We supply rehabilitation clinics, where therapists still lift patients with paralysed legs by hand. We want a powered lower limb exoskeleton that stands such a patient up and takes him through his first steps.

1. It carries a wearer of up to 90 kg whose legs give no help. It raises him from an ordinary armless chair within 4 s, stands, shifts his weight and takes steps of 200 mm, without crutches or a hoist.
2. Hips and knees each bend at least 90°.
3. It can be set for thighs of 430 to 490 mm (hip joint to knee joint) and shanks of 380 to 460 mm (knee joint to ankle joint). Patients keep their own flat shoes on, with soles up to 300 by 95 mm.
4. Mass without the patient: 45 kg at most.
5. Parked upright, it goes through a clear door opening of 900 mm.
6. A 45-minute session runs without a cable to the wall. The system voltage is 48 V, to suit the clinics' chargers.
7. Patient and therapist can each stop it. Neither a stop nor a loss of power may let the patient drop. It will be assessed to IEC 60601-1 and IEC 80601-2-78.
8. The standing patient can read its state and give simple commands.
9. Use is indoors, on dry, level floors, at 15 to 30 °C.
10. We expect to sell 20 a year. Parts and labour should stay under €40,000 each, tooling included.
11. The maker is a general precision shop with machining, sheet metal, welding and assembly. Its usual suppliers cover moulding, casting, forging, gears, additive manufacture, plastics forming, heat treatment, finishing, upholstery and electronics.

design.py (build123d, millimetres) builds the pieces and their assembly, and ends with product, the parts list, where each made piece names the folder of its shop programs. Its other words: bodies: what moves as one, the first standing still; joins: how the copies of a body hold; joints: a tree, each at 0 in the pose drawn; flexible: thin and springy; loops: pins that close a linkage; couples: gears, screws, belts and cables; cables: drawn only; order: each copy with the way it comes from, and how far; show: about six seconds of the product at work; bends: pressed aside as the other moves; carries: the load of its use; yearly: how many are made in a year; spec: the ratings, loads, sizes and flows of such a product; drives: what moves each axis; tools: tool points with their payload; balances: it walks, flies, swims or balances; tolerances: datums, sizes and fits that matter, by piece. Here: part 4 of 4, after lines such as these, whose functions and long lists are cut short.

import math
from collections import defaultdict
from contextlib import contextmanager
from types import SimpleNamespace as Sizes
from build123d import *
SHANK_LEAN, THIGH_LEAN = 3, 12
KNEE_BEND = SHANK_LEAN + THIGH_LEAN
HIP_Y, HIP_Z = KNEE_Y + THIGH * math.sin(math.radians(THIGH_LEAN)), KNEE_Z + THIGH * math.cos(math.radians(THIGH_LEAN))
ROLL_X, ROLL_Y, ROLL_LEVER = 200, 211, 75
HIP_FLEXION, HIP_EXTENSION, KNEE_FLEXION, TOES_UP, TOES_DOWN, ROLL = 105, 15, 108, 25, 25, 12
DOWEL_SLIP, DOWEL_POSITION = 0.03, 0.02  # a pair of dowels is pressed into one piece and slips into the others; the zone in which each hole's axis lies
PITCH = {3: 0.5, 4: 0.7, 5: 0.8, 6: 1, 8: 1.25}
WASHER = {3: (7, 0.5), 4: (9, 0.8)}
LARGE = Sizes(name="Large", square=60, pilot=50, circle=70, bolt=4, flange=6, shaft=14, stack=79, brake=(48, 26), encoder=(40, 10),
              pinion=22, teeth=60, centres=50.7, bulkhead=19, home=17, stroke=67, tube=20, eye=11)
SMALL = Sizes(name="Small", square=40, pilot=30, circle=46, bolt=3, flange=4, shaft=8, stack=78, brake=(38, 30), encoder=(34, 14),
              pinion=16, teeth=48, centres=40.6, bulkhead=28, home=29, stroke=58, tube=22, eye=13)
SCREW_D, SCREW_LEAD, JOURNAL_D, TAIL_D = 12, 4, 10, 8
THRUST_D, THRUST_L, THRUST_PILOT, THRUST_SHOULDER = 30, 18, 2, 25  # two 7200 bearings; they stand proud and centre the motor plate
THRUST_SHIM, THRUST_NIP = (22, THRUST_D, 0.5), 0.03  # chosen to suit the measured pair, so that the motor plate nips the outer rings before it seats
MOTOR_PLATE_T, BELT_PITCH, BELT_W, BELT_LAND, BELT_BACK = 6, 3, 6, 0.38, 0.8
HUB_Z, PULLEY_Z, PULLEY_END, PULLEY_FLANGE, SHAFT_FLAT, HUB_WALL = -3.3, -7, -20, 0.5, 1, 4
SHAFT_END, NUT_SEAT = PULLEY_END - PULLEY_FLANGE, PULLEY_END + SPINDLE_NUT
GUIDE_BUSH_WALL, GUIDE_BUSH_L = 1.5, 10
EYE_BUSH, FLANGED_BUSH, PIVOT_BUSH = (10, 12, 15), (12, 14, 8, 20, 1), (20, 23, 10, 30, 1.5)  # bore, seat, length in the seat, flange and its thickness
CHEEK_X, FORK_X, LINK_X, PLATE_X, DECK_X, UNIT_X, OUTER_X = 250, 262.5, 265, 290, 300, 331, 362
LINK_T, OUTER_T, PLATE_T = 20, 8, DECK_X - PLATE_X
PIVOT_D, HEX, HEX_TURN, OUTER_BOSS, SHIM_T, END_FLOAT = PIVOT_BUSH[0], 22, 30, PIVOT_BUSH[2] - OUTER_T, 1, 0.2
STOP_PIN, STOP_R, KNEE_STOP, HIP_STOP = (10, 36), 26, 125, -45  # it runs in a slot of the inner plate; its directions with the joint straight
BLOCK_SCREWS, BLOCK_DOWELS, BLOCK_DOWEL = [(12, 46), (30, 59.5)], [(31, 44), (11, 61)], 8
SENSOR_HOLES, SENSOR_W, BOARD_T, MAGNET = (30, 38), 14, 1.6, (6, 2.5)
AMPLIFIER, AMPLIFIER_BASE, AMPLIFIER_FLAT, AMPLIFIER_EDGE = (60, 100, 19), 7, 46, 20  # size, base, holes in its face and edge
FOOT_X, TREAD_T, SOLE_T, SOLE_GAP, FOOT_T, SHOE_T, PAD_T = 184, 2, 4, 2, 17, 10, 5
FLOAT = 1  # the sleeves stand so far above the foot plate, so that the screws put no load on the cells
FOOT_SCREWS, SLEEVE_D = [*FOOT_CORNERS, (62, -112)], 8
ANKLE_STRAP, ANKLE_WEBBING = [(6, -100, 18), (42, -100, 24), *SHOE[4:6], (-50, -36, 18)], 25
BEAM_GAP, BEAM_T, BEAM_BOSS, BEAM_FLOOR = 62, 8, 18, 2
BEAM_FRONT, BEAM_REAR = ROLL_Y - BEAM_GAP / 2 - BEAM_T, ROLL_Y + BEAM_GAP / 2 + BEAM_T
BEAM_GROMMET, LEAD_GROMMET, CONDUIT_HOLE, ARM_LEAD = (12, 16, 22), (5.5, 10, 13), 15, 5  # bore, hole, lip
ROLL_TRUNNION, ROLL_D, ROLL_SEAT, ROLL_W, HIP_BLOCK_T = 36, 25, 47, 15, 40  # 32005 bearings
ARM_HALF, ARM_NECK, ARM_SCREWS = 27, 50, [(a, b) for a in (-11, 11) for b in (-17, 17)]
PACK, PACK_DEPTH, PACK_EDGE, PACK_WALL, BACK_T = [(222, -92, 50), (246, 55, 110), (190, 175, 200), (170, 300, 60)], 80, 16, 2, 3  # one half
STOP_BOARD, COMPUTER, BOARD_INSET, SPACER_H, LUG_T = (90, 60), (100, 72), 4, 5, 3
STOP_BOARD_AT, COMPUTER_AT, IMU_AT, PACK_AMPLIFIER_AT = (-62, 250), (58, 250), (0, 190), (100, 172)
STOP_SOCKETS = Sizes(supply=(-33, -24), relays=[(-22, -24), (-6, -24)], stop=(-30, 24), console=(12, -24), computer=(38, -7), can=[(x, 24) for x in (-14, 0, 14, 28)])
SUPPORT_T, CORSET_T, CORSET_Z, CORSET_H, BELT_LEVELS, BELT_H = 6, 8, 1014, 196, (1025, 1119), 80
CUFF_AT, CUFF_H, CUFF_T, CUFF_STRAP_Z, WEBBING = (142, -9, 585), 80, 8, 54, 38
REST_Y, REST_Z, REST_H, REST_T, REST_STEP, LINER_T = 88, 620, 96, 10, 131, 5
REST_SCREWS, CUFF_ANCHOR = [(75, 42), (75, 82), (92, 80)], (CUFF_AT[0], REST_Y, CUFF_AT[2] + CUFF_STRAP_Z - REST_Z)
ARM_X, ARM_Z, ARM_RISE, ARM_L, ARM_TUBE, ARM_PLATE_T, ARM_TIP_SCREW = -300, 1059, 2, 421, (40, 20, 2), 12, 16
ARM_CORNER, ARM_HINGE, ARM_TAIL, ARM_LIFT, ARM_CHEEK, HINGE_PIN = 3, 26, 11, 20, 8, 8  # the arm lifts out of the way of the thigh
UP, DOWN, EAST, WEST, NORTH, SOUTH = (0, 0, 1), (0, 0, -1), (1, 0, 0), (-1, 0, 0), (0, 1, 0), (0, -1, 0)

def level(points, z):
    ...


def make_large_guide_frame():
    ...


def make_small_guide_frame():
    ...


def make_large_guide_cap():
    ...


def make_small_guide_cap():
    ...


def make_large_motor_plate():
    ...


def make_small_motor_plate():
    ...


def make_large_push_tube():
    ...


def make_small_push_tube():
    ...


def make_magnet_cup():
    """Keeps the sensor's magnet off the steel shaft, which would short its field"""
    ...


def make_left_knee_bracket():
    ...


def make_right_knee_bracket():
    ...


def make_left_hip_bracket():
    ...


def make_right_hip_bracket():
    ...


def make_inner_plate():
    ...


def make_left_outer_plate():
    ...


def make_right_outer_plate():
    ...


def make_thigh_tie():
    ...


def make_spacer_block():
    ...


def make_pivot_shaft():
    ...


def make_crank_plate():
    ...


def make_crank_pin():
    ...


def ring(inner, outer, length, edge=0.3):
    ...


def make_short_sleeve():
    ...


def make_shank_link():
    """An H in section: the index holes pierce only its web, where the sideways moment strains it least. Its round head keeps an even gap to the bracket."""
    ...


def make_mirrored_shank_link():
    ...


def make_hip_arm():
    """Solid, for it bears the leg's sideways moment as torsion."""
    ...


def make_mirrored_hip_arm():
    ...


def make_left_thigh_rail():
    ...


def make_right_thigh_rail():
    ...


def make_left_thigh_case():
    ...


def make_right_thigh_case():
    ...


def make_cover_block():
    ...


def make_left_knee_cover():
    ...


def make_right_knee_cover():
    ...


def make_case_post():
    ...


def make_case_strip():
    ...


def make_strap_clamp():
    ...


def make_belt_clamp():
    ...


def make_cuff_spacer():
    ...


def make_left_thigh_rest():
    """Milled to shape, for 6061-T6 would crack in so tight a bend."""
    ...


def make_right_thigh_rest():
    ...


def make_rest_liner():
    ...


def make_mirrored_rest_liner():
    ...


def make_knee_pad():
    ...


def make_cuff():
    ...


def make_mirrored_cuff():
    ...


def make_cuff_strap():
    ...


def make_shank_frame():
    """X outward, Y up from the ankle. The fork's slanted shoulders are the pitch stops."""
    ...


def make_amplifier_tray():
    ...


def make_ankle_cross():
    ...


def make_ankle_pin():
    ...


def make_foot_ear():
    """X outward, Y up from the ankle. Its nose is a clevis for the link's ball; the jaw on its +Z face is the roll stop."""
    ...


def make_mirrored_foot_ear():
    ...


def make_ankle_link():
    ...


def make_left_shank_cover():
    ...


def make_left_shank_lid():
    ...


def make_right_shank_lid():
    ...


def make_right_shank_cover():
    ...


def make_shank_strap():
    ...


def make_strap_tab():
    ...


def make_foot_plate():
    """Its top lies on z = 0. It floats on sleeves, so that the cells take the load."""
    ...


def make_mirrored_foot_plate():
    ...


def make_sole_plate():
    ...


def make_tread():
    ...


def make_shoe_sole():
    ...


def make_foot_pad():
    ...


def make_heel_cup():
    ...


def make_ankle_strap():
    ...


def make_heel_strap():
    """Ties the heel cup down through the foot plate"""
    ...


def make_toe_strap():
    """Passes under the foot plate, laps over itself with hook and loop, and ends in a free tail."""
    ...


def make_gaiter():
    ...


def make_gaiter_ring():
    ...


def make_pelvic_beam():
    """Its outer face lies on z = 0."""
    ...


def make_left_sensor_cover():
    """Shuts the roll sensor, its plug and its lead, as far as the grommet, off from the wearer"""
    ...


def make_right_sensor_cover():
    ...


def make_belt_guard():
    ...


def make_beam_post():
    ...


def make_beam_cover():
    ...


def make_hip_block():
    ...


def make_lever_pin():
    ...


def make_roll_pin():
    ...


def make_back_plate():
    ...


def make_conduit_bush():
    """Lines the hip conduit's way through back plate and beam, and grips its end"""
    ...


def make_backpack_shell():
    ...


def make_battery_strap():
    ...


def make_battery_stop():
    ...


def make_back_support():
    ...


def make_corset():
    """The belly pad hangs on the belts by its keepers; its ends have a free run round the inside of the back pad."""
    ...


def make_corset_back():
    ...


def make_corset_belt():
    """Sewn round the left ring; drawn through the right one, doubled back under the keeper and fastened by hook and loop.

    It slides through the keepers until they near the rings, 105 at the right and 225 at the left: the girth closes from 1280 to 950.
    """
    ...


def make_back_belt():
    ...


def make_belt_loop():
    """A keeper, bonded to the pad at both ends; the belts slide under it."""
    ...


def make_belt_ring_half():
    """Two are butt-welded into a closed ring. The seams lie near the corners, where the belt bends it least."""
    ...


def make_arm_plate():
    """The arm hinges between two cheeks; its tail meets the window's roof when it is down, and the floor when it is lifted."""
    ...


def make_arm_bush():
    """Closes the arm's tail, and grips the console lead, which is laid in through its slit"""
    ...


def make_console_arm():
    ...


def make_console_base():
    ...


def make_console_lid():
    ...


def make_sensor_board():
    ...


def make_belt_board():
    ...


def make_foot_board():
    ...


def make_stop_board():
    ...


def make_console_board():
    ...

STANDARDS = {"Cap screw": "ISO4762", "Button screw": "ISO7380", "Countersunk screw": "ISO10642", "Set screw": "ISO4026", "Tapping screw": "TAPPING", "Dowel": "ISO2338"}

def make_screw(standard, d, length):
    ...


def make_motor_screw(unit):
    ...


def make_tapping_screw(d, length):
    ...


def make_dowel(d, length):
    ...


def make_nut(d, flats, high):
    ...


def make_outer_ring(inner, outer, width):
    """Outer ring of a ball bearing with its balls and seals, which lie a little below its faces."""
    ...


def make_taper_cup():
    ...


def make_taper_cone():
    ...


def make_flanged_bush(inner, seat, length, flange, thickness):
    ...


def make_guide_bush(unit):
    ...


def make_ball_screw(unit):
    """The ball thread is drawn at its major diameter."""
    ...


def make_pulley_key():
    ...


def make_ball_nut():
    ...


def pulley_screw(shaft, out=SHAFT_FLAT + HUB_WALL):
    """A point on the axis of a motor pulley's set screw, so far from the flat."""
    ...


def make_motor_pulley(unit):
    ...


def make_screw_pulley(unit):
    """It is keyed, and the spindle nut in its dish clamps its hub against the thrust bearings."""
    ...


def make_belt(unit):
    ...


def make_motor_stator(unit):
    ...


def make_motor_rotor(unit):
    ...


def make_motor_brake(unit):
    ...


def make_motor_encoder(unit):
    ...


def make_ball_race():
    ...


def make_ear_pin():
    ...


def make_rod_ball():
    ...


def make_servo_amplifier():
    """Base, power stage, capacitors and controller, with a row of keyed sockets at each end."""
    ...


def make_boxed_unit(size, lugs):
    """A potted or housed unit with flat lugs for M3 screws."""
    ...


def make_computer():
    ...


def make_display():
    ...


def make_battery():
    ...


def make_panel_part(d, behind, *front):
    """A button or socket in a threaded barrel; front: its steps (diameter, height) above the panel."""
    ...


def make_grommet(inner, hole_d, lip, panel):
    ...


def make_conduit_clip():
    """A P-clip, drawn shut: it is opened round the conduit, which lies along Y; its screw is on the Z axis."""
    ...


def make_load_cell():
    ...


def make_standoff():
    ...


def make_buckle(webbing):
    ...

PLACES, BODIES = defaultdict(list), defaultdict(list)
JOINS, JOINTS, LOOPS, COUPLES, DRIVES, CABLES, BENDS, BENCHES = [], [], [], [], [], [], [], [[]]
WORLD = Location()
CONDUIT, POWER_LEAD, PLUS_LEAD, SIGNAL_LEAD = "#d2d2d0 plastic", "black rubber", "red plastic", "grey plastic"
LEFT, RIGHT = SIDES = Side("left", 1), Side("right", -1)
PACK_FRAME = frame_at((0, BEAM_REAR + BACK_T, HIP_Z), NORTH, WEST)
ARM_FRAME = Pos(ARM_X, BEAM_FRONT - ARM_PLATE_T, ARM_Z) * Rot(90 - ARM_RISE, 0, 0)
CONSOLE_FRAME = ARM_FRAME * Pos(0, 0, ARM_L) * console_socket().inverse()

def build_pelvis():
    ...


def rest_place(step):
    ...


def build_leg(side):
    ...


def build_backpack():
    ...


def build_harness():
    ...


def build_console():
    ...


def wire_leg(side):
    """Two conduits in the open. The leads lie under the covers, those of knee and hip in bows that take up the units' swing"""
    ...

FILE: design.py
def wire_backpack():
    LEFT.cable(6, PLUS_LEAD, PACK_FRAME, ("pelvis", (-100, 50, 14), (-113, 68, 13), (-126, 88, 12)))  # battery to fuse
    LEFT.cable(6, PLUS_LEAD, PACK_FRAME, ("pelvis", (-152, 112, 12), (-149, 137, 13), (-146, 163, 14)))  # fuse to first contactor
    LEFT.cable(6, PLUS_LEAD, PACK_FRAME, ("pelvis", (-143, 172, 30), (-121, 172, 37), (-99, 172, 30)))  # first to second contactor
    LEFT.cable(6, PLUS_LEAD, PACK_FRAME, ("pelvis", (-88, 170, 16), (-79, 165, 16), (-68, 160, 16)))  # second contactor to distribution block
    LEFT.cable(6, POWER_LEAD, PACK_FRAME, ("pelvis", (-40, 50, 14), (-40, 94, 14), (-40, 138, 14)))  # battery minus
    LEFT.cable(6, POWER_LEAD, PACK_FRAME, ("pelvis", (-56, 148, 26), (-90, 135, 40), (-121, 119, 38), (-152, 98, 33), (-181, 77, 27), (-206, 56, 18), (-227, 40, 8)))  # 48 V, distribution block to the left hip conduit
    LEFT.cable(6, POWER_LEAD, PACK_FRAME, ("pelvis", (-24, 148, 26), (15, 151, 42), (54, 150, 39), (88, 141, 35), (120, 122, 34), (149, 96, 36), (178, 70, 33), (204, 53, 22),
               (227, 40, 8)))  # 48 V, distribution block to the right hip conduit
    LEFT.cable(6, POWER_LEAD, PACK_FRAME, ("pelvis", (-12, 158, 16), (24, 165, 15), (60, 172, 14)))  # backpack amplifier
    LEFT.cable(6, PLUS_LEAD, PACK_FRAME, ("pelvis", (-158, 112, 12), (-164, 120, 12), (-172, 128, 12)))  # main fuse to logic fuse, as thick as the battery lead
    LEFT.cable(3, PLUS_LEAD, PACK_FRAME, ("pelvis", (-178, 140, 20), (-174, 178, 24), (-156, 212, 12)))  # logic fuse to converter
    LEFT.cable(3, POWER_LEAD, PACK_FRAME, ("pelvis", (-60, 166, 12), (-72, 182, 11), (-88, 195, 11), (-107, 201, 10), (-124, 212, 10)))  # converter minus
    LEFT.cable(3, PLUS_LEAD, PACK_FRAME, ("pelvis", (-126, 226, 18), (-109, 226, 22), (-94, 226, 11)))  # 24 V, converter to stop board
    left, right, amplifier, computer = ((STOP_BOARD_AT[0] + x + 3, STOP_BOARD_AT[1] + y, 11) for x, y in STOP_SOCKETS.can)
    LEFT.cable(3.5, SIGNAL_LEAD, PACK_FRAME, ("pelvis", left, (-78, 270, 36), (-108, 240, 50), (-150, 195, 50), (-172, 130, 46), (-198, 80, 34), (-220, 54, 20),
               (-227, 45, 8)))  # 24 V and CAN, stop board to the left hip conduit
    LEFT.cable(3.5, SIGNAL_LEAD, PACK_FRAME, ("pelvis", right, (-52, 269, 38), (-20, 256, 52), (50, 226, 52), (110, 190, 52), (165, 130, 48), (198, 80, 34), (220, 54, 20),
               (227, 45, 8)))  # 24 V and CAN, stop board to the right hip conduit
    LEFT.cable(3.5, SIGNAL_LEAD, PACK_FRAME, ("pelvis", amplifier, (-36, 269, 34), (0, 250, 40), (44, 215, 42), (62, 185, 36), (65, 172, 19)))  # 24 V and CAN, stop board to backpack amplifier
    LEFT.cable(3, SIGNAL_LEAD, PACK_FRAME, ("pelvis", computer, (-19, 272, 28), (20, 256, 31), (58, 232, 30), (67, 222, 19)))  # CAN, stop board to computer
    LEFT.cable(3, SIGNAL_LEAD, PACK_FRAME, ("pelvis", (-134, 187, 30), (-113, 198, 37), (-92, 212, 29), (-81, 226, 11)))  # coil and mirror contact of contactor 1
    LEFT.cable(3, SIGNAL_LEAD, PACK_FRAME, ("pelvis", (-96, 187, 30), (-82, 202, 36), (-70, 215, 27), (-65, 226, 11)))  # coil and mirror contact of contactor 2
    LEFT.cable(3, SIGNAL_LEAD, PACK_FRAME, ("pelvis", (0, 215, 48.5), (-18, 222, 37), (-36, 232, 30), (-58, 246, 25), (-74, 260, 19), (-89, 274, 11)))  # emergency stop
    LEFT.cable(3, SIGNAL_LEAD, PACK_FRAME, ("pelvis", (-70, 110, 52.5), (-71, 82, 41), (-70, 50, 36)))  # main switch
    LEFT.cable(5, POWER_LEAD, PACK_FRAME, ("pelvis", (70, 110, 66.5), (86, 98, 42), (102, 86, 20)))  # charging socket to its fuse
    LEFT.cable(5, POWER_LEAD, PACK_FRAME, ("pelvis", (104, 76, 12), (101, 63, 13), (96, 50, 14)))  # charging fuse to battery
    LEFT.cable(4, SIGNAL_LEAD, PACK_FRAME, ("pelvis", (-24, 253, 11), (-9, 246, 21), (11, 236, 27), (31, 222, 19)))  # computer
    LEFT.cable(3, SIGNAL_LEAD, PACK_FRAME, ("pelvis", (0, 190, 14), (16, 197, 23), (32, 207, 27), (49, 222, 19)))  # inertial unit
    LEFT.cable(5, POWER_LEAD, PACK_FRAME, ("pelvis", (65, 150, 19), (38.5, 146.5, 28.5), (10.5, 141.5, 31), (-17, 134, 29.5), (-43.5, 124, 27.5), (-68.5, 110.5, 26), (-91, 94, 26.5),
               (-111.5, 75, 28), (-130, 53.5, 30.5), (-145.5, 29.5, 30.5), (-156, 3, 24), (-155, -20.5, 6.5), (-140, -27.5, -16), (-117.5, -20, -30)),
               ("left hip roll unit", (-96, -5.5, -36)))  # left hip roll motor
    LEFT.cable(3, POWER_LEAD, PACK_FRAME, ("pelvis", (65, 158, 19), (36, 150.5, 26.5), (7.5, 140.5, 26), (-20, 127.5, 25), (-46, 113.5, 24.5), (-71.5, 98.5, 24.5), (-96, 82, 25.5),
               (-118, 62.5, 27), (-135.5, 39, 29), (-147, 12, 28.5), (-153.5, -15, 18), (-149.5, -30.5, -6), (-135.5, -21, -29.5)), ("left hip roll unit", (-120, 0.5, -40.5)))  # left hip roll brake
    LEFT.cable(3, SIGNAL_LEAD, PACK_FRAME, ("pelvis", (65, 186, 19), (51, 165, 25), (24.5, 147, 23.5), (-1, 131, 22), (-25.5, 115.5, 22), (-50, 101, 23), (-75, 86.5, 23.5),
               (-102.5, 75.5, 22), (-125, 56, 12), (-133, 25, 7.5), (-149, 9.5, 23), (-156.5, -15.5, 17), (-153, -29, -4.5), (-144, -20.5, -28)),
               ("left hip roll unit", (-136, 4.5, -40.5)))  # left hip roll encoder
    LEFT.cable(2.5, SIGNAL_LEAD, PACK_FRAME, ("pelvis", (65, 194, 19), (37.5, 191, 25.5), (9, 184.5, 25.5), (-18.5, 168, 28), (-39.5, 140.5, 31.5), (-66.5, 132, 21.5), (-85, 111, 19),
               (-103.5, 89.5, 19.5), (-123.5, 68, 18.5), (-138, 42, 26), (-148.5, 14.5, 26.5), (-158.5, -17, 22.5), (-154, -29.5, 3.5), (-143.5, -30, -37.5), (-140.5, -28.5, -68),
               (-159, -24.5, -89), (-179.5, -4, -88.5), (-200, 16, -86)))  # left hip roll sensor
    LEFT.cable(5, POWER_LEAD, PACK_FRAME, ("pelvis", (135, 150, 19), (138.5, 123.5, 27.5), (143.5, 95, 29.5), (150, 66, 32), (157, 36, 32.5), (161, 6, 26), (157, -19, 9),
               (141.5, -27.5, -14.5), (118.5, -20, -29)), ("right hip roll unit", (96, -5.5, -36)))  # right hip roll motor
    LEFT.cable(3, POWER_LEAD, PACK_FRAME, ("pelvis", (135, 158, 19), (143, 134, 26), (146.5, 108, 27), (148.5, 81.5, 27), (150, 55, 28), (152.5, 28.5, 29), (155, 2, 25.5),
               (154.5, -21.5, 12), (147, -31, -11.5), (133.5, -19.5, -31)), ("right hip roll unit", (120, 0.5, -40.5)))  # right hip roll brake
    LEFT.cable(3, SIGNAL_LEAD, PACK_FRAME, ("pelvis", (135, 186, 19), (142.5, 158, 26), (145, 129.5, 20.5), (143.5, 100.5, 14.5), (141.5, 71, 13.5), (147, 43, 23), (151, 14, 27),
               (152, -12, 17), (153, -29, -6), (141.5, -22, -33)), ("right hip roll unit", (136, 4.5, -40.5)))  # right hip roll encoder
    LEFT.cable(2.5, SIGNAL_LEAD, PACK_FRAME, ("pelvis", (135, 194, 19), (131, 167.5, 26), (129, 139.5, 26.5), (128.5, 111.5, 24.5), (131, 83.5, 23.5), (139, 57, 24.5), (146, 30, 26),
               (150, 3.5, 27.5), (159.5, -21.5, 18.5), (150.5, -32, -10.5), (147.5, -37.5, -39), (148, -33, -67), (158.5, -21, -89), (179.5, -2.5, -88.5), (200, 16, -86)))  # right hip roll sensor


def wire_console():
    LEFT.cable(ARM_LEAD, POWER_LEAD, PACK_FRAME, ("pelvis", (-43, 226, 11), (-25.5, 223.5, 19), (-7, 223.5, 24.5), (39.5, 219.5, 31.5), (86.5, 218.5, 28.5), (122.5, 212, 33.5),
               (142.5, 196, 38), (161, 176.5, 31.5), (168, 164.5, 19.5), (170, 160.5, 5), (171, 160, -11.5), (179, 160, -26), (203.5, 157.5, -34), (229, 153, -28), (254, 138.5, -25.5),
               (279, 122.5, -36), (296, 112, -59.5)), ("console", (300, 109, -78), (300, 109.5, -93)))  # stop board to the arm, with a bow for its hinge
    LEFT.cable(ARM_LEAD, POWER_LEAD, ARM_FRAME, ("console", (0, 0, 0), (0, 0, ARM_L / 2), (0, 0, ARM_L)))  # through the arm
    LEFT.cable(ARM_LEAD, POWER_LEAD, CONSOLE_FRAME, ("console", (0, -8, -2), (-2, 19, -13), (-10, 50, -10), (-12, 75, -7), (-7, 101, -6.5)))  # arm to console board
    LEFT.cable(2, SIGNAL_LEAD, CONSOLE_FRAME, ("console", (-7, 52, -9), (-28.5, 69, -14), (-25, 101, -6.5)))  # console stop
    LEFT.cable(1.5, SIGNAL_LEAD, CONSOLE_FRAME, ("console", (-26, 85, -2), (-5, 93.5, -2), (16, 101, -6.5)))  # key 1
    LEFT.cable(1.5, SIGNAL_LEAD, CONSOLE_FRAME, ("console", (0, 85, -2), (9, 93, -4.5), (18, 101, -6.5)))  # key 2
    LEFT.cable(1.5, SIGNAL_LEAD, CONSOLE_FRAME, ("console", (26, 85, -2), (22.5, 94, -4.5), (20, 101, -6.5)))  # key 3
    LEFT.cable(2, SIGNAL_LEAD, CONSOLE_FRAME, ("console", (-17, 137, 6), (-17, 140, -0.5), (-17, 143, -6.5)))  # display


def copies(piece, shape):
    return [place * shape for place in PLACES[piece]]


build_pelvis()
for leg in SIDES:
    build_leg(leg)
build_backpack()
build_harness()
build_console()
for leg in SIDES:
    wire_leg(leg)
wire_backpack()
wire_console()

if __name__ == "__main__":
    beam = make_pelvic_beam()
    assembly = Compound(children=[
        *copies("Rear beam", beam),  # Rear beam
        *copies("Roll bearing cup", make_taper_cup()),  # Roll bearing cup
        *copies("Roll bearing cone", make_taper_cone()),  # Roll bearing cone
        *copies("Flanged bush", make_flanged_bush(*FLANGED_BUSH)),  # Flanged bush
        *copies("Beam grommet", make_grommet(*BEAM_GROMMET, BEAM_FLOOR)),  # Beam grommet
        *copies("Large guide frame", make_large_guide_frame()),  # Large guide frame
        *copies("Thrust bearing outer", make_outer_ring(18.1, THRUST_D, THRUST_L)),  # Thrust bearing outer
        *copies("Thrust bearing inner", ring(JOURNAL_D, 18, THRUST_L)),  # Thrust bearing inner
        *copies("Large ball screw", make_ball_screw(LARGE)),  # Large ball screw
        *copies("Large ball nut", make_ball_nut()),  # Large ball nut
        *copies("Large push tube", make_large_push_tube()),  # Large push tube
        *copies("Eye bush", ring(*EYE_BUSH)),  # Eye bush
        *copies("Large guide cap", make_large_guide_cap()),  # Large guide cap
        *copies("Small guide cap", make_small_guide_cap()),  # Small guide cap
        *copies("Large guide bush", make_guide_bush(LARGE)),  # Large guide bush
        *copies("Small guide bush", make_guide_bush(SMALL)),  # Small guide bush
        *copies("Spindle nut", make_nut(10, 16, 5)),  # Spindle nut
        *copies("Thrust shim", ring(*THRUST_SHIM, 0.05)),  # Thrust shim
        *copies("Pulley key", make_pulley_key()),  # Pulley key
        *copies("Belt board", make_belt_board()),  # Belt board
        *copies("Large motor plate", make_large_motor_plate()),  # Large motor plate
        *copies("Large motor stator", make_motor_stator(LARGE)),  # Large motor stator
        *copies("Large motor rotor", make_motor_rotor(LARGE)),  # Large motor rotor
        *copies("Large motor brake", make_motor_brake(LARGE)),  # Large motor brake
        *copies("Large motor encoder", make_motor_encoder(LARGE)),  # Large motor encoder
        *copies("Large motor pulley", make_motor_pulley(LARGE)),  # Large motor pulley
        *copies("Small motor pulley", make_motor_pulley(SMALL)),  # Small motor pulley
        *copies("Large motor screw", make_motor_screw(LARGE)),  # Large motor screw
        *copies("Small motor screw", make_motor_screw(SMALL)),  # Small motor screw
        *copies("Large screw pulley", make_screw_pulley(LARGE)),  # Large screw pulley
        *copies("Large belt", make_belt(LARGE)),  # Large belt
        *copies("Hip block", make_hip_block()),  # Hip block
        *copies("Lever pin", make_lever_pin()),  # Lever pin
        *copies("Roll pin", make_roll_pin()),  # Roll pin
        *copies("Roll shim", ring(ROLL_D + 0.1, 35, 1, 0.1)),  # Roll shim
        *copies("Beam post", make_beam_post()),  # Beam post
        *copies("Front beam", beam),  # Front beam
        *copies("Magnet cup", make_magnet_cup()),  # Magnet cup
        *copies("Sensor magnet", ring(0, *MAGNET, edge=0.2)),  # Sensor magnet
        *copies("Sensor board", make_sensor_board()),  # Sensor board
        *copies("Left sensor cover", make_left_sensor_cover()),  # Left sensor cover
        *copies("Right sensor cover", make_right_sensor_cover()),  # Right sensor cover
        *copies("Belt guard", make_belt_guard()),  # Belt guard
        *copies("Beam cover", make_beam_cover()),  # Beam cover
        *copies("Left thigh rail", make_left_thigh_rail()),  # Left thigh rail
        *copies("Left knee bracket", make_left_knee_bracket()),  # Left knee bracket
        *copies("Pivot bush", make_flanged_bush(*PIVOT_BUSH)),  # Pivot bush
        *copies("Stop pin", make_dowel(*STOP_PIN)),  # Stop pin
        *copies("Pivot shaft", make_pivot_shaft()),  # Pivot shaft
        *copies("Shank link", make_shank_link()),  # Shank link
        *copies("Mirrored shank link", make_mirrored_shank_link()),  # Mirrored shank link
        *copies("Pivot shim", ring(PIVOT_D + 0.1, 28, 1, 0.1)),  # Pivot shim
        *copies("Inner plate", make_inner_plate()),  # Inner plate
        *copies("Crank plate", make_crank_plate()),  # Crank plate
        *copies("Crank pin", make_crank_pin()),  # Crank pin
        *copies("Short sleeve", make_short_sleeve()),  # Short sleeve
        *copies("Spacer block", make_spacer_block()),  # Spacer block
        *copies("Left outer plate", make_left_outer_plate()),  # Left outer plate
        *copies("Left hip bracket", make_left_hip_bracket()),  # Left hip bracket
        *copies("Hip arm", make_hip_arm()),  # Hip arm
        *copies("Mirrored hip arm", make_mirrored_hip_arm()),  # Mirrored hip arm
        *copies("Servo amplifier", make_servo_amplifier()),  # Servo amplifier
        *copies("Conduit clip", make_conduit_clip()),  # Conduit clip
        *copies("Thigh tie", make_thigh_tie()),  # Thigh tie
        *copies("Cover block", make_cover_block()),  # Cover block
        *copies("Case post", make_case_post()),  # Case post
        *copies("Left knee cover", make_left_knee_cover()),  # Left knee cover
        *copies("Left thigh case", make_left_thigh_case()),  # Left thigh case
        *copies("Case strip", make_case_strip()),  # Case strip
        *copies("Knee pad", make_knee_pad()),  # Knee pad
        *copies("Left thigh rest", make_left_thigh_rest()),  # Left thigh rest
        *copies("Rest liner", make_rest_liner()),  # Rest liner
        *copies("Mirrored rest liner", make_mirrored_rest_liner()),  # Mirrored rest liner
        *copies("Cuff spacer", make_cuff_spacer()),  # Cuff spacer
        *copies("Strap clamp", make_strap_clamp()),  # Strap clamp
        *copies("Cuff", make_cuff()),  # Cuff
        *copies("Mirrored cuff", make_mirrored_cuff()),  # Mirrored cuff
        *copies("Buckle", make_buckle(WEBBING)),  # Buckle
        *copies("Ankle buckle", make_buckle(ANKLE_WEBBING)),  # Ankle buckle
        *copies("Cuff strap", make_cuff_strap()),  # Cuff strap
        *copies("Wide washer", ring(4.3, 12, 1, 0.1)),  # Wide washer
        *copies("Washer M3", ring(3.2, *WASHER[3], 0.05)),  # Washer M3
        *copies("Shank frame", make_shank_frame()),  # Shank frame
        *copies("Ankle cross", make_ankle_cross()),  # Ankle cross
        *copies("Ankle pin", make_ankle_pin()),  # Ankle pin
        *copies("Foot ear", make_foot_ear()),  # Foot ear
        *copies("Mirrored foot ear", make_mirrored_foot_ear()),  # Mirrored foot ear
        *copies("Foot plate", make_foot_plate()),  # Foot plate
        *copies("Mirrored foot plate", make_mirrored_foot_plate()),  # Mirrored foot plate
        *copies("Board spacer", ring(3.2, 6, SPACER_H)),  # Board spacer
        *copies("Foot board", make_foot_board()),  # Foot board
        *copies("Gaiter ring", make_gaiter_ring()),  # Gaiter ring
        *copies("Sole plate", make_sole_plate()),  # Sole plate
        *copies("Tread", make_tread()),  # Tread
        *copies("Load cell", make_load_cell()),  # Load cell
        *copies("Sole sleeve", ring(4.3, SLEEVE_D, SOLE_GAP + FOOT_T + FLOAT)),  # Sole sleeve
        *copies("Small guide frame", make_small_guide_frame()),  # Small guide frame
        *copies("Small ball screw", make_ball_screw(SMALL)),  # Small ball screw
        *copies("Small ball nut", make_ball_nut()),  # Small ball nut
        *copies("Small push tube", make_small_push_tube()),  # Small push tube
        *copies("Small motor plate", make_small_motor_plate()),  # Small motor plate
        *copies("Small motor stator", make_motor_stator(SMALL)),  # Small motor stator
        *copies("Small motor rotor", make_motor_rotor(SMALL)),  # Small motor rotor
        *copies("Small motor brake", make_motor_brake(SMALL)),  # Small motor brake
        *copies("Small motor encoder", make_motor_encoder(SMALL)),  # Small motor encoder
        *copies("Small screw pulley", make_screw_pulley(SMALL)),  # Small screw pulley
        *copies("Small belt", make_belt(SMALL)),  # Small belt
        *copies("Ankle link", make_ankle_link()),  # Ankle link
        *copies("Link bearing race", make_ball_race()),  # Link bearing race
        *copies("Link bearing ball", make_rod_ball()),  # Link bearing ball
        *copies("Ear pin", make_ear_pin()),  # Ear pin
        *copies("Amplifier tray", make_amplifier_tray()),  # Amplifier tray
        *copies("Gaiter", make_gaiter()),  # Gaiter
        *copies("Left shank cover", make_left_shank_cover()),  # Left shank cover
        *copies("Left shank lid", make_left_shank_lid()),  # Left shank lid
        *copies("Right shank lid", make_right_shank_lid()),  # Right shank lid
        *copies("Strap tab", make_strap_tab()),  # Strap tab
        *copies("Shank strap", make_shank_strap()),  # Shank strap
        *copies("Shoe sole", make_shoe_sole()),  # Shoe sole
        *copies("Foot pad", make_foot_pad()),  # Foot pad
        *copies("Heel cup", make_heel_cup()),  # Heel cup
        *copies("Heel strap", make_heel_strap()),  # Heel strap
        *copies("Ankle strap", make_ankle_strap()),  # Ankle strap
        *copies("Toe strap", make_toe_strap()),  # Toe strap
        *copies("Right thigh rail", make_right_thigh_rail()),  # Right thigh rail
        *copies("Right knee bracket", make_right_knee_bracket()),  # Right knee bracket
        *copies("Right outer plate", make_right_outer_plate()),  # Right outer plate
        *copies("Right hip bracket", make_right_hip_bracket()),  # Right hip bracket
        *copies("Right knee cover", make_right_knee_cover()),  # Right knee cover
        *copies("Right thigh case", make_right_thigh_case()),  # Right thigh case
        *copies("Right thigh rest", make_right_thigh_rest()),  # Right thigh rest
        *copies("Right shank cover", make_right_shank_cover()),  # Right shank cover
        *copies("Back plate", make_back_plate()),  # Back plate
        *copies("Lead grommet", make_grommet(*LEAD_GROMMET, BACK_T)),  # Lead grommet
        *copies("Conduit bush", make_conduit_bush()),  # Conduit bush
        *copies("Battery", make_battery()),  # Battery
        *copies("Battery stop", make_battery_stop()),  # Battery stop
        *copies("Battery strap", make_battery_strap()),  # Battery strap
        *copies("Inertial unit", make_boxed_unit((28, 28, 14), [(-20, 0), (20, 0)])),  # Inertial unit
        *copies("Main fuse", make_boxed_unit((48, 24, 22), [(-30, 0), (30, 0)])),  # Main fuse
        *copies("Distribution block", make_boxed_unit((56, 28, 26), [(-34, 0), (34, 0)])),  # Distribution block
        *copies("Relay", make_boxed_unit((28, 30, 30), [(0, 22)])),  # Relay
        *copies("Converter", make_boxed_unit((42, 28, 18), [(-26, 0), (26, 0)])),  # Converter
        *copies("Logic fuse", make_boxed_unit((26, 16, 20), [(0, 16)])),  # Logic fuse
        *copies("Charging fuse", make_boxed_unit((26, 16, 20), [(0, 16)])),  # Charging fuse
        *copies("Stop board", make_stop_board()),  # Stop board
        *copies("Computer", make_computer()),  # Computer
        *copies("Standoff", make_standoff()),  # Standoff
        *copies("Backpack shell", make_backpack_shell()),  # Backpack shell

        *copies("Emergency stop", make_panel_part(16, 34, (20, 5), (13, 13), (30, 27))),  # Emergency stop
        *copies("Panel nut M16", make_nut(16, 19, 3)),  # Panel nut M16
        *copies("Main switch", make_panel_part(16, 30, (18, 1.5), (13, 3))),  # Main switch
        *copies("Charging socket", make_panel_part(16, 16, (19, 2), (16, 8))),  # Charging socket
        *copies("Back support", make_back_support()),  # Back support
        *copies("Corset", make_corset()),  # Corset
        *copies("Corset belt", make_corset_belt()),  # Corset belt
        *copies("Belt loop", make_belt_loop()),  # Belt loop
        *copies("Belt ring half", make_belt_ring_half()),  # Belt ring half
        *copies("Corset back", make_corset_back()),  # Corset back
        *copies("Back belt", make_back_belt()),  # Back belt
        *copies("Belt clamp", make_belt_clamp()),  # Belt clamp
        *copies("Arm plate", make_arm_plate()),  # Arm plate
        *copies("Console arm", make_console_arm()),  # Console arm
        *copies("Arm bush", make_arm_bush()),  # Arm bush
        *copies("Console base", make_console_base()),  # Console base
        *copies("Console board", make_console_board()),  # Console board
        *copies("Console lid", make_console_lid()),  # Console lid
        *copies("Display", make_display()),  # Display
        *copies("Console key", make_panel_part(12, 20, (14, 1.5), (9, 3))),  # Console key
        *copies("Panel nut M12", make_nut(12, 14, 3)),  # Panel nut M12
        *copies("Console stop", make_panel_part(16, 28, (18, 1.5), (13, 5), (26, 13))),  # Console stop
        *copies("Button screw M3x16", make_screw("ISO7380", 3, 16)),  # Button screw M3x16
        *copies("Button screw M3x20", make_screw("ISO7380", 3, 20)),  # Button screw M3x20
        *copies("Button screw M3x6", make_screw("ISO7380", 3, 6)),  # Button screw M3x6
        *copies("Button screw M4x10", make_screw("ISO7380", 4, 10)),  # Button screw M4x10
        *copies("Button screw M4x12", make_screw("ISO7380", 4, 12)),  # Button screw M4x12
        *copies("Button screw M4x20", make_screw("ISO7380", 4, 20)),  # Button screw M4x20
        *copies("Button screw M4x25", make_screw("ISO7380", 4, 25)),  # Button screw M4x25
        *copies("Button screw M5x8", make_screw("ISO7380", 5, 8)),  # Button screw M5x8
        *copies("Button screw M5x16", make_screw("ISO7380", 5, 16)),  # Button screw M5x16
        *copies("Button screw M6x10", make_screw("ISO7380", 6, 10)),  # Button screw M6x10
        *copies("Button screw M6x14", make_screw("ISO7380", 6, 14)),  # Button screw M6x14
        *copies("Button screw M6x25", make_screw("ISO7380", 6, 25)),  # Button screw M6x25
        *copies("Button screw M6x30", make_screw("ISO7380", 6, 30)),  # Button screw M6x30
        *copies("Button screw M8x12", make_screw("ISO7380", 8, 12)),  # Button screw M8x12
        *copies("Button screw M8x20", make_screw("ISO7380", 8, 20)),  # Button screw M8x20
        *copies("Button screw M8x35", make_screw("ISO7380", 8, 35)),  # Button screw M8x35
        *copies("Cap screw M3x10", make_screw("ISO4762", 3, 10)),  # Cap screw M3x10
        *copies("Cap screw M4x16", make_screw("ISO4762", 4, 16)),  # Cap screw M4x16
        *copies("Cap screw M4x25", make_screw("ISO4762", 4, 25)),  # Cap screw M4x25
        *copies("Cap screw M5x20", make_screw("ISO4762", 5, 20)),  # Cap screw M5x20
        *copies("Cap screw M6x18", make_screw("ISO4762", 6, 18)),  # Cap screw M6x18
        *copies("Cap screw M6x20", make_screw("ISO4762", 6, 20)),  # Cap screw M6x20
        *copies("Cap screw M6x55", make_screw("ISO4762", 6, 55)),  # Cap screw M6x55
        *copies("Cap screw M8x35", make_screw("ISO4762", 8, 35)),  # Cap screw M8x35
        *copies("Countersunk screw M4x12", make_screw("ISO10642", 4, 12)),  # Countersunk screw M4x12
        *copies("Countersunk screw M4x16", make_screw("ISO10642", 4, 16)),  # Countersunk screw M4x16
        *copies("Countersunk screw M8x100", make_screw("ISO10642", 8, 100)),  # Countersunk screw M8x100
        *copies("Dowel 6x18", make_dowel(6, 18)),  # Dowel 6x18
        *copies("Dowel 6x45", make_dowel(6, 45)),  # Dowel 6x45
        *copies("Dowel 8x18", make_dowel(8, 18)),  # Dowel 8x18
        *copies("Dowel 8x20", make_dowel(8, 20)),  # Dowel 8x20
        *copies("Dowel 8x30", make_dowel(8, 30)),  # Dowel 8x30
        *copies("Set screw M3x5", make_screw("ISO4026", 3, 5)),  # Set screw M3x5
        *copies("Set screw M5x6", make_screw("ISO4026", 5, 6)),  # Set screw M5x6
        *copies("Tapping screw 2.2x6.5", make_tapping_screw(2.2, 6.5)),  # Tapping screw 2.2x6.5
        *copies("Tapping screw 2.9x13", make_tapping_screw(2.9, 13)),  # Tapping screw 2.9x13
        *copies("Tapping screw 2.9x9.5", make_tapping_screw(2.9, 9.5)),  # Tapping screw 2.9x9.5
    ])


def made(material, finish, *names):
    return {name: {"folder": name.lower().replace(" ", "_"), "material": material, "finish": finish} for name in names}


def bought(name, material, finish, grams, *threads):
    return {"bought": name, "material": material, "finish": finish, "grams": grams, **({"threads": list(threads)} if threads else {})}


def thread(d, start, end, pitch=None, male=False):
    return {"male": male, "d": d, "pitch": pitch or PITCH[d], "from": start, "to": end}


def panel_part(name, finish, grams, d=16):
    return bought(name, "PA6", finish, grams, thread(d, (0, 0, 0), (0, 0, -10), 1, True))


def motor_pulley(unit, material, grams):
    name = f"flanged timing pulley GT3 3 mm, {unit.pinion} teeth, for {2 * BELT_W} mm of belt, D-bore {unit.shaft} x {unit.shaft - SHAFT_FLAT}"
    return bought(name, material, material, grams, thread(3, pulley_screw(unit.shaft, 0), pulley_screw(unit.shaft)))


def unit_pieces(unit, motor, grams, belt):
    screw = f"ball screw SFU1204-4 with 40 mm nut, 8.8 kN dynamic, 18 kN static, ends machined to order, stroke {unit.stroke}"
    d, length = unit.bolt, unit.flange + MOTOR_PLATE_T
    return {
        f"{unit.name} ball screw": bought(screw, "bearing steel", "bright steel", 55 + 0.8 * unit.stroke, thread(JOURNAL_D, (0, 0, SHAFT_END), (0, 0, NUT_SEAT + 2), 1, True)),
        f"{unit.name} ball nut": bought(screw, "bearing steel", "grey steel", 135),
        f"{unit.name} motor stator": bought(motor, "aluminium and electrical steel", "black paint", grams[0]),
        f"{unit.name} motor rotor": bought(motor, "steel", "bright steel", grams[1]),
        f"{unit.name} motor brake": bought(motor, "steel", "zinc steel", grams[2]),
        f"{unit.name} motor encoder": bought(motor, "PA6", "dark grey plastic", grams[3]),
        f"{unit.name} motor screw": bought(f"cap screw M{d} x {length} with captive washer", "steel", "zinc steel", grams[4], thread(d, (0, 0, 0), (0, 0, WASHER[d][1] - length), male=True)),
        f"{unit.name} screw pulley": bought(f"timing pulley GT3 3 mm, {unit.teeth} teeth, for {2 * BELT_W} mm of belt, with hub, bore {JOURNAL_D} H7 and keyway, counterbored to order", STRONG_ALUMINIUM, "aluminium", grams[5]),
        f"{unit.name} guide bush": bought(f"wrapped composite bush {unit.tube} x {unit.tube + 2 * GUIDE_BUSH_WALL:g} x {GUIDE_BUSH_L}", LINED, "bronze", 0.4 * unit.tube),
        f"{unit.name} belt": {**bought(f"timing belt GT3 3 mm, {BELT_W} wide, endless, {belt} long", "rubber", "black rubber", 3), "flexible": True},
    }


def dowelled(mouths, way, side=LEFT):
    """A pair of dowel holes is reamed in one set-up, and gauged from the face that seats and from each other."""
    a, b = (Vector(p) for p in mouths)
    axes = [side.point(WORLD, p + Vector(way) * 4) for p in (a, b)]
    return {"datums": [side.point(WORLD, (a + b) / 2), *axes], "features": [{"at": at, "size": "H7", "position": DOWEL_POSITION} for at in axes]}


def pose(seconds, left, right, sway=0, lean=0):
    """left, right: hip flexion and knee bend; lean: of the trunk. The ankles keep the soles level, and the console arm is lifted for sitting."""
    move = {"console arm": ARM_LIFT if lean else 0}
    for side, (hip, knee) in zip(SIDES, (left, right)):
        hip, knee = hip - THIGH_LEAN, knee - KNEE_BEND
        angles = {"hip pitch": hip, "knee": knee, "ankle pitch": knee - hip + lean, "hip roll": side.sign * sway, "ankle roll": -side.sign * sway}
        move.update({f"{side.name} {axis}": angle for axis, angle in angles.items()})
    return {"move": move, "seconds": seconds}


ALUMINIUM, STRONG_ALUMINIUM, SHEET, STEEL = "aluminium 6061-T6", "aluminium 7075-T6", "aluminium 5052-H32", "alloy steel 42CrMo4"
BLUE, WHITE, PALE = "#1f36b0 paint", "white paint", "#c9cbcc paint"
AMPLIFIER_NAME = "two-channel brushless servo amplifier 48 V, 2 x 12 A, 25 A peak, CAN, eight analogue, two switch and two thermistor inputs, brake outputs and braking clamp"
THRUST_NAME, TAPER_NAME = "angular contact ball bearing pair 7200B DB, sealed, 10 x 30 x 18", "taper roller bearing 32005, 25 x 47 x 15"
BALL_NAME, LINED = "spherical plain bearing GE8C, 8 x 16 x 8, 5.8 kN dynamic, tilts 15 degrees", "steel with bronze and PTFE lining"
STAND, SEATED = (THIGH_LEAN, KNEE_BEND), (HIP_FLEXION - 3, KNEE_FLEXION)  # in the hip's last degrees the cuffs press on the corset's padding

product = {
    "name": "Lower limb rehabilitation exoskeleton",
    "yearly": 20,
    "pieces": {
        **made(STRONG_ALUMINIUM, "grey anodised aluminium", "Large guide frame", "Small guide frame", "Large guide cap", "Small guide cap", "Large push tube", "Small push tube"),
        **made(STRONG_ALUMINIUM, "aluminium", *[side.hand(piece) for piece in ("Foot plate", "Foot ear", "Shank link", "Hip arm") for side in SIDES], "Thigh tie", "Inner plate", "Beam post"),
        **made(ALUMINIUM, "aluminium", "Large motor plate", "Small motor plate", "Left outer plate", "Right outer plate", "Spacer block", "Short sleeve", "Case post", "Magnet cup", "Shank frame"),
        **made(ALUMINIUM, "aluminium", "Left knee bracket", "Right knee bracket", "Left hip bracket", "Right hip bracket", "Left thigh rail", "Right thigh rail", "Sole plate", "Amplifier tray", "Cover block", "Cuff spacer"),
        **made(STEEL, "blackened steel", "Pivot shaft", "Crank plate", "Crank pin", "Ankle cross", "Ankle pin", "Ankle link", "Roll pin", "Lever pin"),
        **made(ALUMINIUM, BLUE, "Hip block", "Back plate"),
        **made(STRONG_ALUMINIUM, PALE, "Back support"),
        **made(ALUMINIUM, PALE, "Arm plate", "Console arm", "Case strip"),
        **made(SHEET, WHITE, "Beam cover", "Belt guard"),
        **made(SHEET, "aluminium", "Battery strap", "Battery stop"),
        **made(ALUMINIUM, "black paint", "Left thigh rest", "Right thigh rest"),
        **made("ABS", BLUE, "Left thigh case", "Right thigh case"),
        **made("ABS", "white plastic", "Backpack shell"),
        **made("PA12", BLUE, "Left knee cover", "Right knee cover"),
        **made("PA12", "#1b2a8c paint", "Left shank cover", "Right shank cover", "Left shank lid", "Right shank lid"),
        **made("PA12", "white plastic", "Console base", "Console lid", "Gaiter ring", "Conduit bush", "Arm bush", "Left sensor cover", "Right sensor cover"),
        **made("foam", "black foam", "Corset", "Corset back", "Cuff", "Mirrored cuff", "Rest liner", "Mirrored rest liner", "Knee pad", "Shoe sole"),
        **made("foam", "#c8281e foam", "Foot pad"),
        **made("rubber", "grey rubber", "Tread"),
        **made("fabric", "black fabric", "Cuff strap", "Heel cup", "Heel strap", "Ankle strap", "Toe strap", "Belt loop", "Strap tab"),
        **made("fabric", "#d2261c fabric", "Corset belt", "Back belt", "Shank strap", "Gaiter"),
        **made("stainless steel 304", "stainless steel", "Belt ring half", "Belt clamp", "Strap clamp"),
        **made("FR4", "green", "Sensor board", "Belt board", "Foot board", "Stop board", "Console board"),
        "Front beam": {"folder": "pelvic_beam", "material": STRONG_ALUMINIUM, "finish": WHITE},
        "Rear beam": {"folder": "pelvic_beam", "material": STRONG_ALUMINIUM, "finish": BLUE},
        **unit_pieces(LARGE, "brushless servo motor 60 mm, 48 V 400 W, 11 A, 3000 rpm, 1.27 N m, 3.8 N m peak, shaft 14 shortened to order, with 2.5 N m power-off brake, thermistor and encoder", (745, 250, 230, 25, 2.4, 47), 231),
        **unit_pieces(SMALL, "brushless servo motor 40 mm, 48 V 150 W, 4.5 A, 3000 rpm, 0.48 N m, 1.4 N m peak, shaft 8 shortened to order, with 1.2 N m power-off brake, thermistor and encoder", (325, 120, 135, 20, 1.1, 35), 183),
        "Large motor pulley": motor_pulley(LARGE, "steel", 22),
        "Small motor pulley": motor_pulley(SMALL, "aluminium", 5.5),
        "Thrust bearing outer": bought(THRUST_NAME, "bearing steel", "steel", 40),
        "Thrust bearing inner": bought(THRUST_NAME, "bearing steel", "steel", 20),
        "Pivot bush": bought("flanged composite bush 20 x 23 x 11.5, flange 30", LINED, "bronze", 12),
        "Roll bearing cup": bought(TAPER_NAME, "bearing steel", "steel", 40),
        "Roll bearing cone": bought(TAPER_NAME, "bearing steel", "steel", 72),
        "Flanged bush": bought("flanged composite bush 12 x 14 x 9, flange 20", LINED, "bronze", 4),
        "Eye bush": bought("wrapped composite bush 10 x 12 x 15", LINED, "bronze", 4),
        "Link bearing race": bought(BALL_NAME, "bearing steel", "steel", 4),
        "Link bearing ball": bought(BALL_NAME, "bearing steel", "chrome", 4),
        "Ear pin": bought("hardened pull dowel 8 m6 x 24, steel, ISO 8735", "hardened steel, 60 HRC", "ground steel", 8),
        "Spindle nut": {"bought": "ISO4035 M10x1"},
        "Sensor magnet": {"bought": "MAGNET 6x2.5"},  # magnetised across its diameter
        "Stop pin": bought("hardened dowel pin 10 m6 x 36, steel, ISO 8734", "hardened steel, 60 HRC", "ground steel", 22),
        "Pulley key": bought("square-ended parallel key DIN6885 B 3 x 3 x 12, steel C45", "steel C45", "bright steel", 0.85),
        "Thrust shim": bought("shim ring DIN 988 22 x 30 x 0.5", "steel", "steel", 1.3),
        "Roll shim": bought("shim ring DIN 988 25 x 35 x 1", "steel", "steel", 4),
        "Pivot shim": bought("shim ring DIN 988 20 x 28 x 1", "steel", "steel", 2),
        "Board spacer": bought("aluminium round spacer M3 x 5, plain, outside 6", "aluminium", "aluminium", 0.3),
        "Sole sleeve": bought("stainless spacer sleeve 4.3 x 8 x 20", "stainless steel", "stainless steel", 5.6),
        "Wide washer": bought("large washer ISO 7093 M4", "stainless steel", "stainless steel", 0.8),
        "Washer M3": {"bought": "ISO7089 M3"},
        "Standoff": bought("hexagon standoff M4 x 80, female-female, 7 across flats", "aluminium", "aluminium", 9, thread(4, (0, 0, 0), (0, 0, 12)), thread(4, (0, 0, PACK_DEPTH), (0, 0, PACK_DEPTH - 12))),
        "Buckle": bought("short quick-release strap buckle for 38 mm webbing", "acetal", "black plastic", 12),
        "Ankle buckle": bought("quick-release strap buckle for 25 mm webbing", "acetal", "black plastic", 9),
        "Lead grommet": {**bought("rubber grommet for a 10 mm hole, 10 x 5.5, 3 mm panel", "rubber", "black rubber", 0.7), "flexible": True},
        "Beam grommet": {**bought("rubber grommet for a 16 mm hole, 16 x 12, 2 mm panel", "rubber", "black rubber", 1.3), "flexible": True},
        "Conduit clip": bought("nylon P-clip for a 12 mm conduit, M4", "PA6", "white plastic", 0.8),
        "Load cell": bought("ring load cell 2 kN, 19 x 8.5 x 4, 1 kohm bridge", "stainless steel", "stainless steel", 7),
        "Servo amplifier": bought(AMPLIFIER_NAME, "aluminium and FR4", "green plastic", 145, *[thread(3, (AMPLIFIER[0] / 2, y, AMPLIFIER_BASE / 2), (AMPLIFIER[0] / 2 - 9, y, AMPLIFIER_BASE / 2)) for y in (-AMPLIFIER_EDGE, AMPLIFIER_EDGE)]),
        "Battery": bought("lithium-ion battery pack 13S2P 48 V 10 Ah, 60 A, with protection board, thermistor and enable input", "cells in PVC sleeve", "#3c78c8 plastic", 2200),
        "Computer": bought("single-board computer 5 V 8 W with CAN and heat sink", "FR4", "green plastic", 110),
        "Inertial unit": bought("inertial measuring unit 5 V 0.3 W, CAN", "aluminium", "orange paint", 20),
        "Main fuse": bought("MIDI fuse 60 A 58 V in its holder", "PA6", "black plastic", 35),
        "Distribution block": bought("fused distribution block 80 A with minus bar and three mini blade fuses 25 A", "PA6", "grey plastic", 60),
        "Relay": bought("DC contactor 60 V 60 A with mirror contact and bracket, coil 24 V 2 W", "PA6", "black plastic", 60),
        "Converter": bought("potted DC-DC converter, 36 to 60 V in, 24 V 2 A out", "aluminium", "aluminium", 40),
        "Logic fuse": bought("mini blade fuse 2 A 58 V in its holder", "PA6", "black plastic", 9),
        "Charging fuse": bought("mini blade fuse 5 A 58 V in its holder", "PA6", "black plastic", 9),
        "Display": bought("character LCD module 1602, 16 x 2, 80 x 36, 5 V", "FR4", "#28505a plastic", 30),
        "Emergency stop": panel_part("emergency stop button 16 mm, 30 mm head, twist release, 2 NC", "red plastic", 16),
        "Main switch": panel_part("panel push button 16 mm, latching, 3 A", "stainless steel", 14),
        "Console stop": panel_part("emergency stop button 16 mm, low 26 mm mushroom head, twist release, 2 NC", "red plastic", 14),
        "Console key": panel_part("sealed plastic key switch M12, momentary, 0.1 A", "dark grey plastic", 7, 12),
        "Charging socket": panel_part("keyed charging socket M16 with cap, 3 pins, 60 V 5 A", "nickel", 12),
        **{f"Panel nut M{d}": bought(f"panel nut M{d}x1", "brass", "nickel", d / 4 - 2, thread(d, (0, 0, 0), (0, 0, 3), 1)) for d in (12, 16)},
        **{name: {"bought": f"{STANDARDS[kind]} {size}"} for name in PLACES for kind, size in [name.rpartition(" ")[::2]] if kind in STANDARDS},
    },
    "bodies": BODIES,
    "joins": JOINS,  # composite bushes are sold oversize for an H7 seat, and drawn as fitted; threads in metal go in with medium thread-locker
    "tolerances": {
        "Hip block": dowelled([(LINK_X - ROLL_X, 0, a) for a, _ in ARM_SCREWS[::2]], WEST),
        **{side.hand("Hip arm"): dowelled([(ROLL_Y - HIP_Y + a, 0, -LINK_T / 2) for a, _ in ARM_SCREWS[::2]], UP, side) for side in SIDES},
        **{f"{side.name.title()} {name} bracket": dowelled(level(BLOCK_DOWELS, PLATE_X - FORK_X), DOWN, side) for side in SIDES for name in ("hip", "knee")},
        "Inner plate": dowelled(level(BLOCK_DOWELS, PLATE_T / 2), DOWN),
        "Spacer block": dowelled(level(BLOCK_DOWELS, OUTER_X - UNIT_X), DOWN),
        **{f"{side.name.title()} outer plate": dowelled(level(BLOCK_DOWELS, 0), UP, side) for side in SIDES},
    },
    "joints": JOINTS,
    "loops": LOOPS,
    "couples": COUPLES,
    "bends": BENDS,
    # Through 22:60 and the 4 mm lead, at 85 %, a large unit pushes 4.6 kN at its rated 11 A; it is limited to 8.5 kN (20 A) at the knee and 6.4 kN at the hip. Its brake holds 10.7 kN, its nut bears 18.
    # Through 16:48 a small unit pushes 1.9 kN at 4.5 A, and is limited to 4 kN. Its brake holds 5.6 kN: the two hold 560 N m of ankle roll.
    # Knee and hip are rated deep in the bend, on levers of 26 and 28 mm; in mid-range these are 38, at the straight knee 16 and at the extended hip 13
    # Both ankle motors share pitch and roll. Each joint's sensor is compared with its motor's encoder, and half a degree between them stops the machine.
    # Each brake holds through two belts. One alone is rated 2.4 N m at a large pinion, where seat-off asks 1.3 to hold; if the other parts, the belt board sees the bare pinion, and the machine stops and won't start again.
    "drives": DRIVES,
    "tools": [{"on": "Back support-1", "at": [0, BEAM_FRONT - SUPPORT_T, CORSET_Z], "payload_kg": 90}],
    "balances": True,  # empty, it is parked leaning 8 degrees forward at the ankles, to offset the backpack
    # Rails. Battery, 48 V 60 A -> main fuse -> two contactors in series -> distribution block, with a 25 A fuse for the backpack amplifier and for each leg (PTFE wire, 2.5 mm2 to the thigh, 1.5 on to the shank).
    # The amplifiers draw the motors' power, not their phase current, and are limited to 20 A a leg and 55 A in all. Charging: socket -> 5 A fuse -> battery. The main switch enables the battery.
    # Logic 24 V, 2 A: main fuse -> 2 A fuse beside it -> converter -> stop board, for the contactor coils and the amplifiers' logic. 5 V, 2 A: made on the stop board, for computer, inertial unit and console.
    # Each stop button, on back and console, opens two channels, one for each contactor: drives and brake coils are cut, and the brakes close. The stop board latches, and starts again only if both contactors have opened.
    # Backpack amplifier: both hip roll motors with their brakes and encoders (a motor's thermistor and belt board share its encoder lead), and both roll sensors. Thigh amplifier, through the hip conduit: hip and knee motors, brakes, encoders and sensors.
    # Shank amplifier, through the knee conduit: both ankle motors, brakes and encoders, and the pitch sensor. Foot board: six load cells and the roll sensor.
    # CAN is one line, ended by 120 ohms in each shank amplifier: left shank, left thigh, stop board, right thigh, right shank. Computer and backpack amplifier join it on the stop board. It shares a lead with the logic's 24 V.
    "cables": CABLES,  # without their plugs, and the 60 mm of spare length that the leg settings take
    "order": BENCHES[0],
    "show": [pose(1.2, (72, 80), STAND, 8), pose(0.9, (26, 12), (-6, 6)), pose(1.3, STAND, (72, 80), -8), pose(0.9, (-6, 6), (26, 12)),
             pose(2.2, SEATED, SEATED, lean=SEATED[0] + TOES_UP - KNEE_FLEXION), pose(1.9, STAND, STAND)],
    "carries": [{"on": ["Back support-1"], "newtons": 900}],
    "spec": {
        "grams": 45000, "volts": 48,
        "loads": [*[{"on": side.hand("Foot plate") + "-1", "newtons": 900, "way": DOWN} for side in SIDES],
                  *[{"on": f"{side.name.title()} thigh rest-{n}", "newtons": newtons, "way": way, "at": side.point(rest_place(step), CUFF_ANCHOR)}
                    for side in SIDES for n, step, newtons, way in ((1, REST_STEP, 540, NORTH), (2, 0, 650, SOUTH))]],  # a limp wearer at seat-off, and his knee in the cuff
    },
}
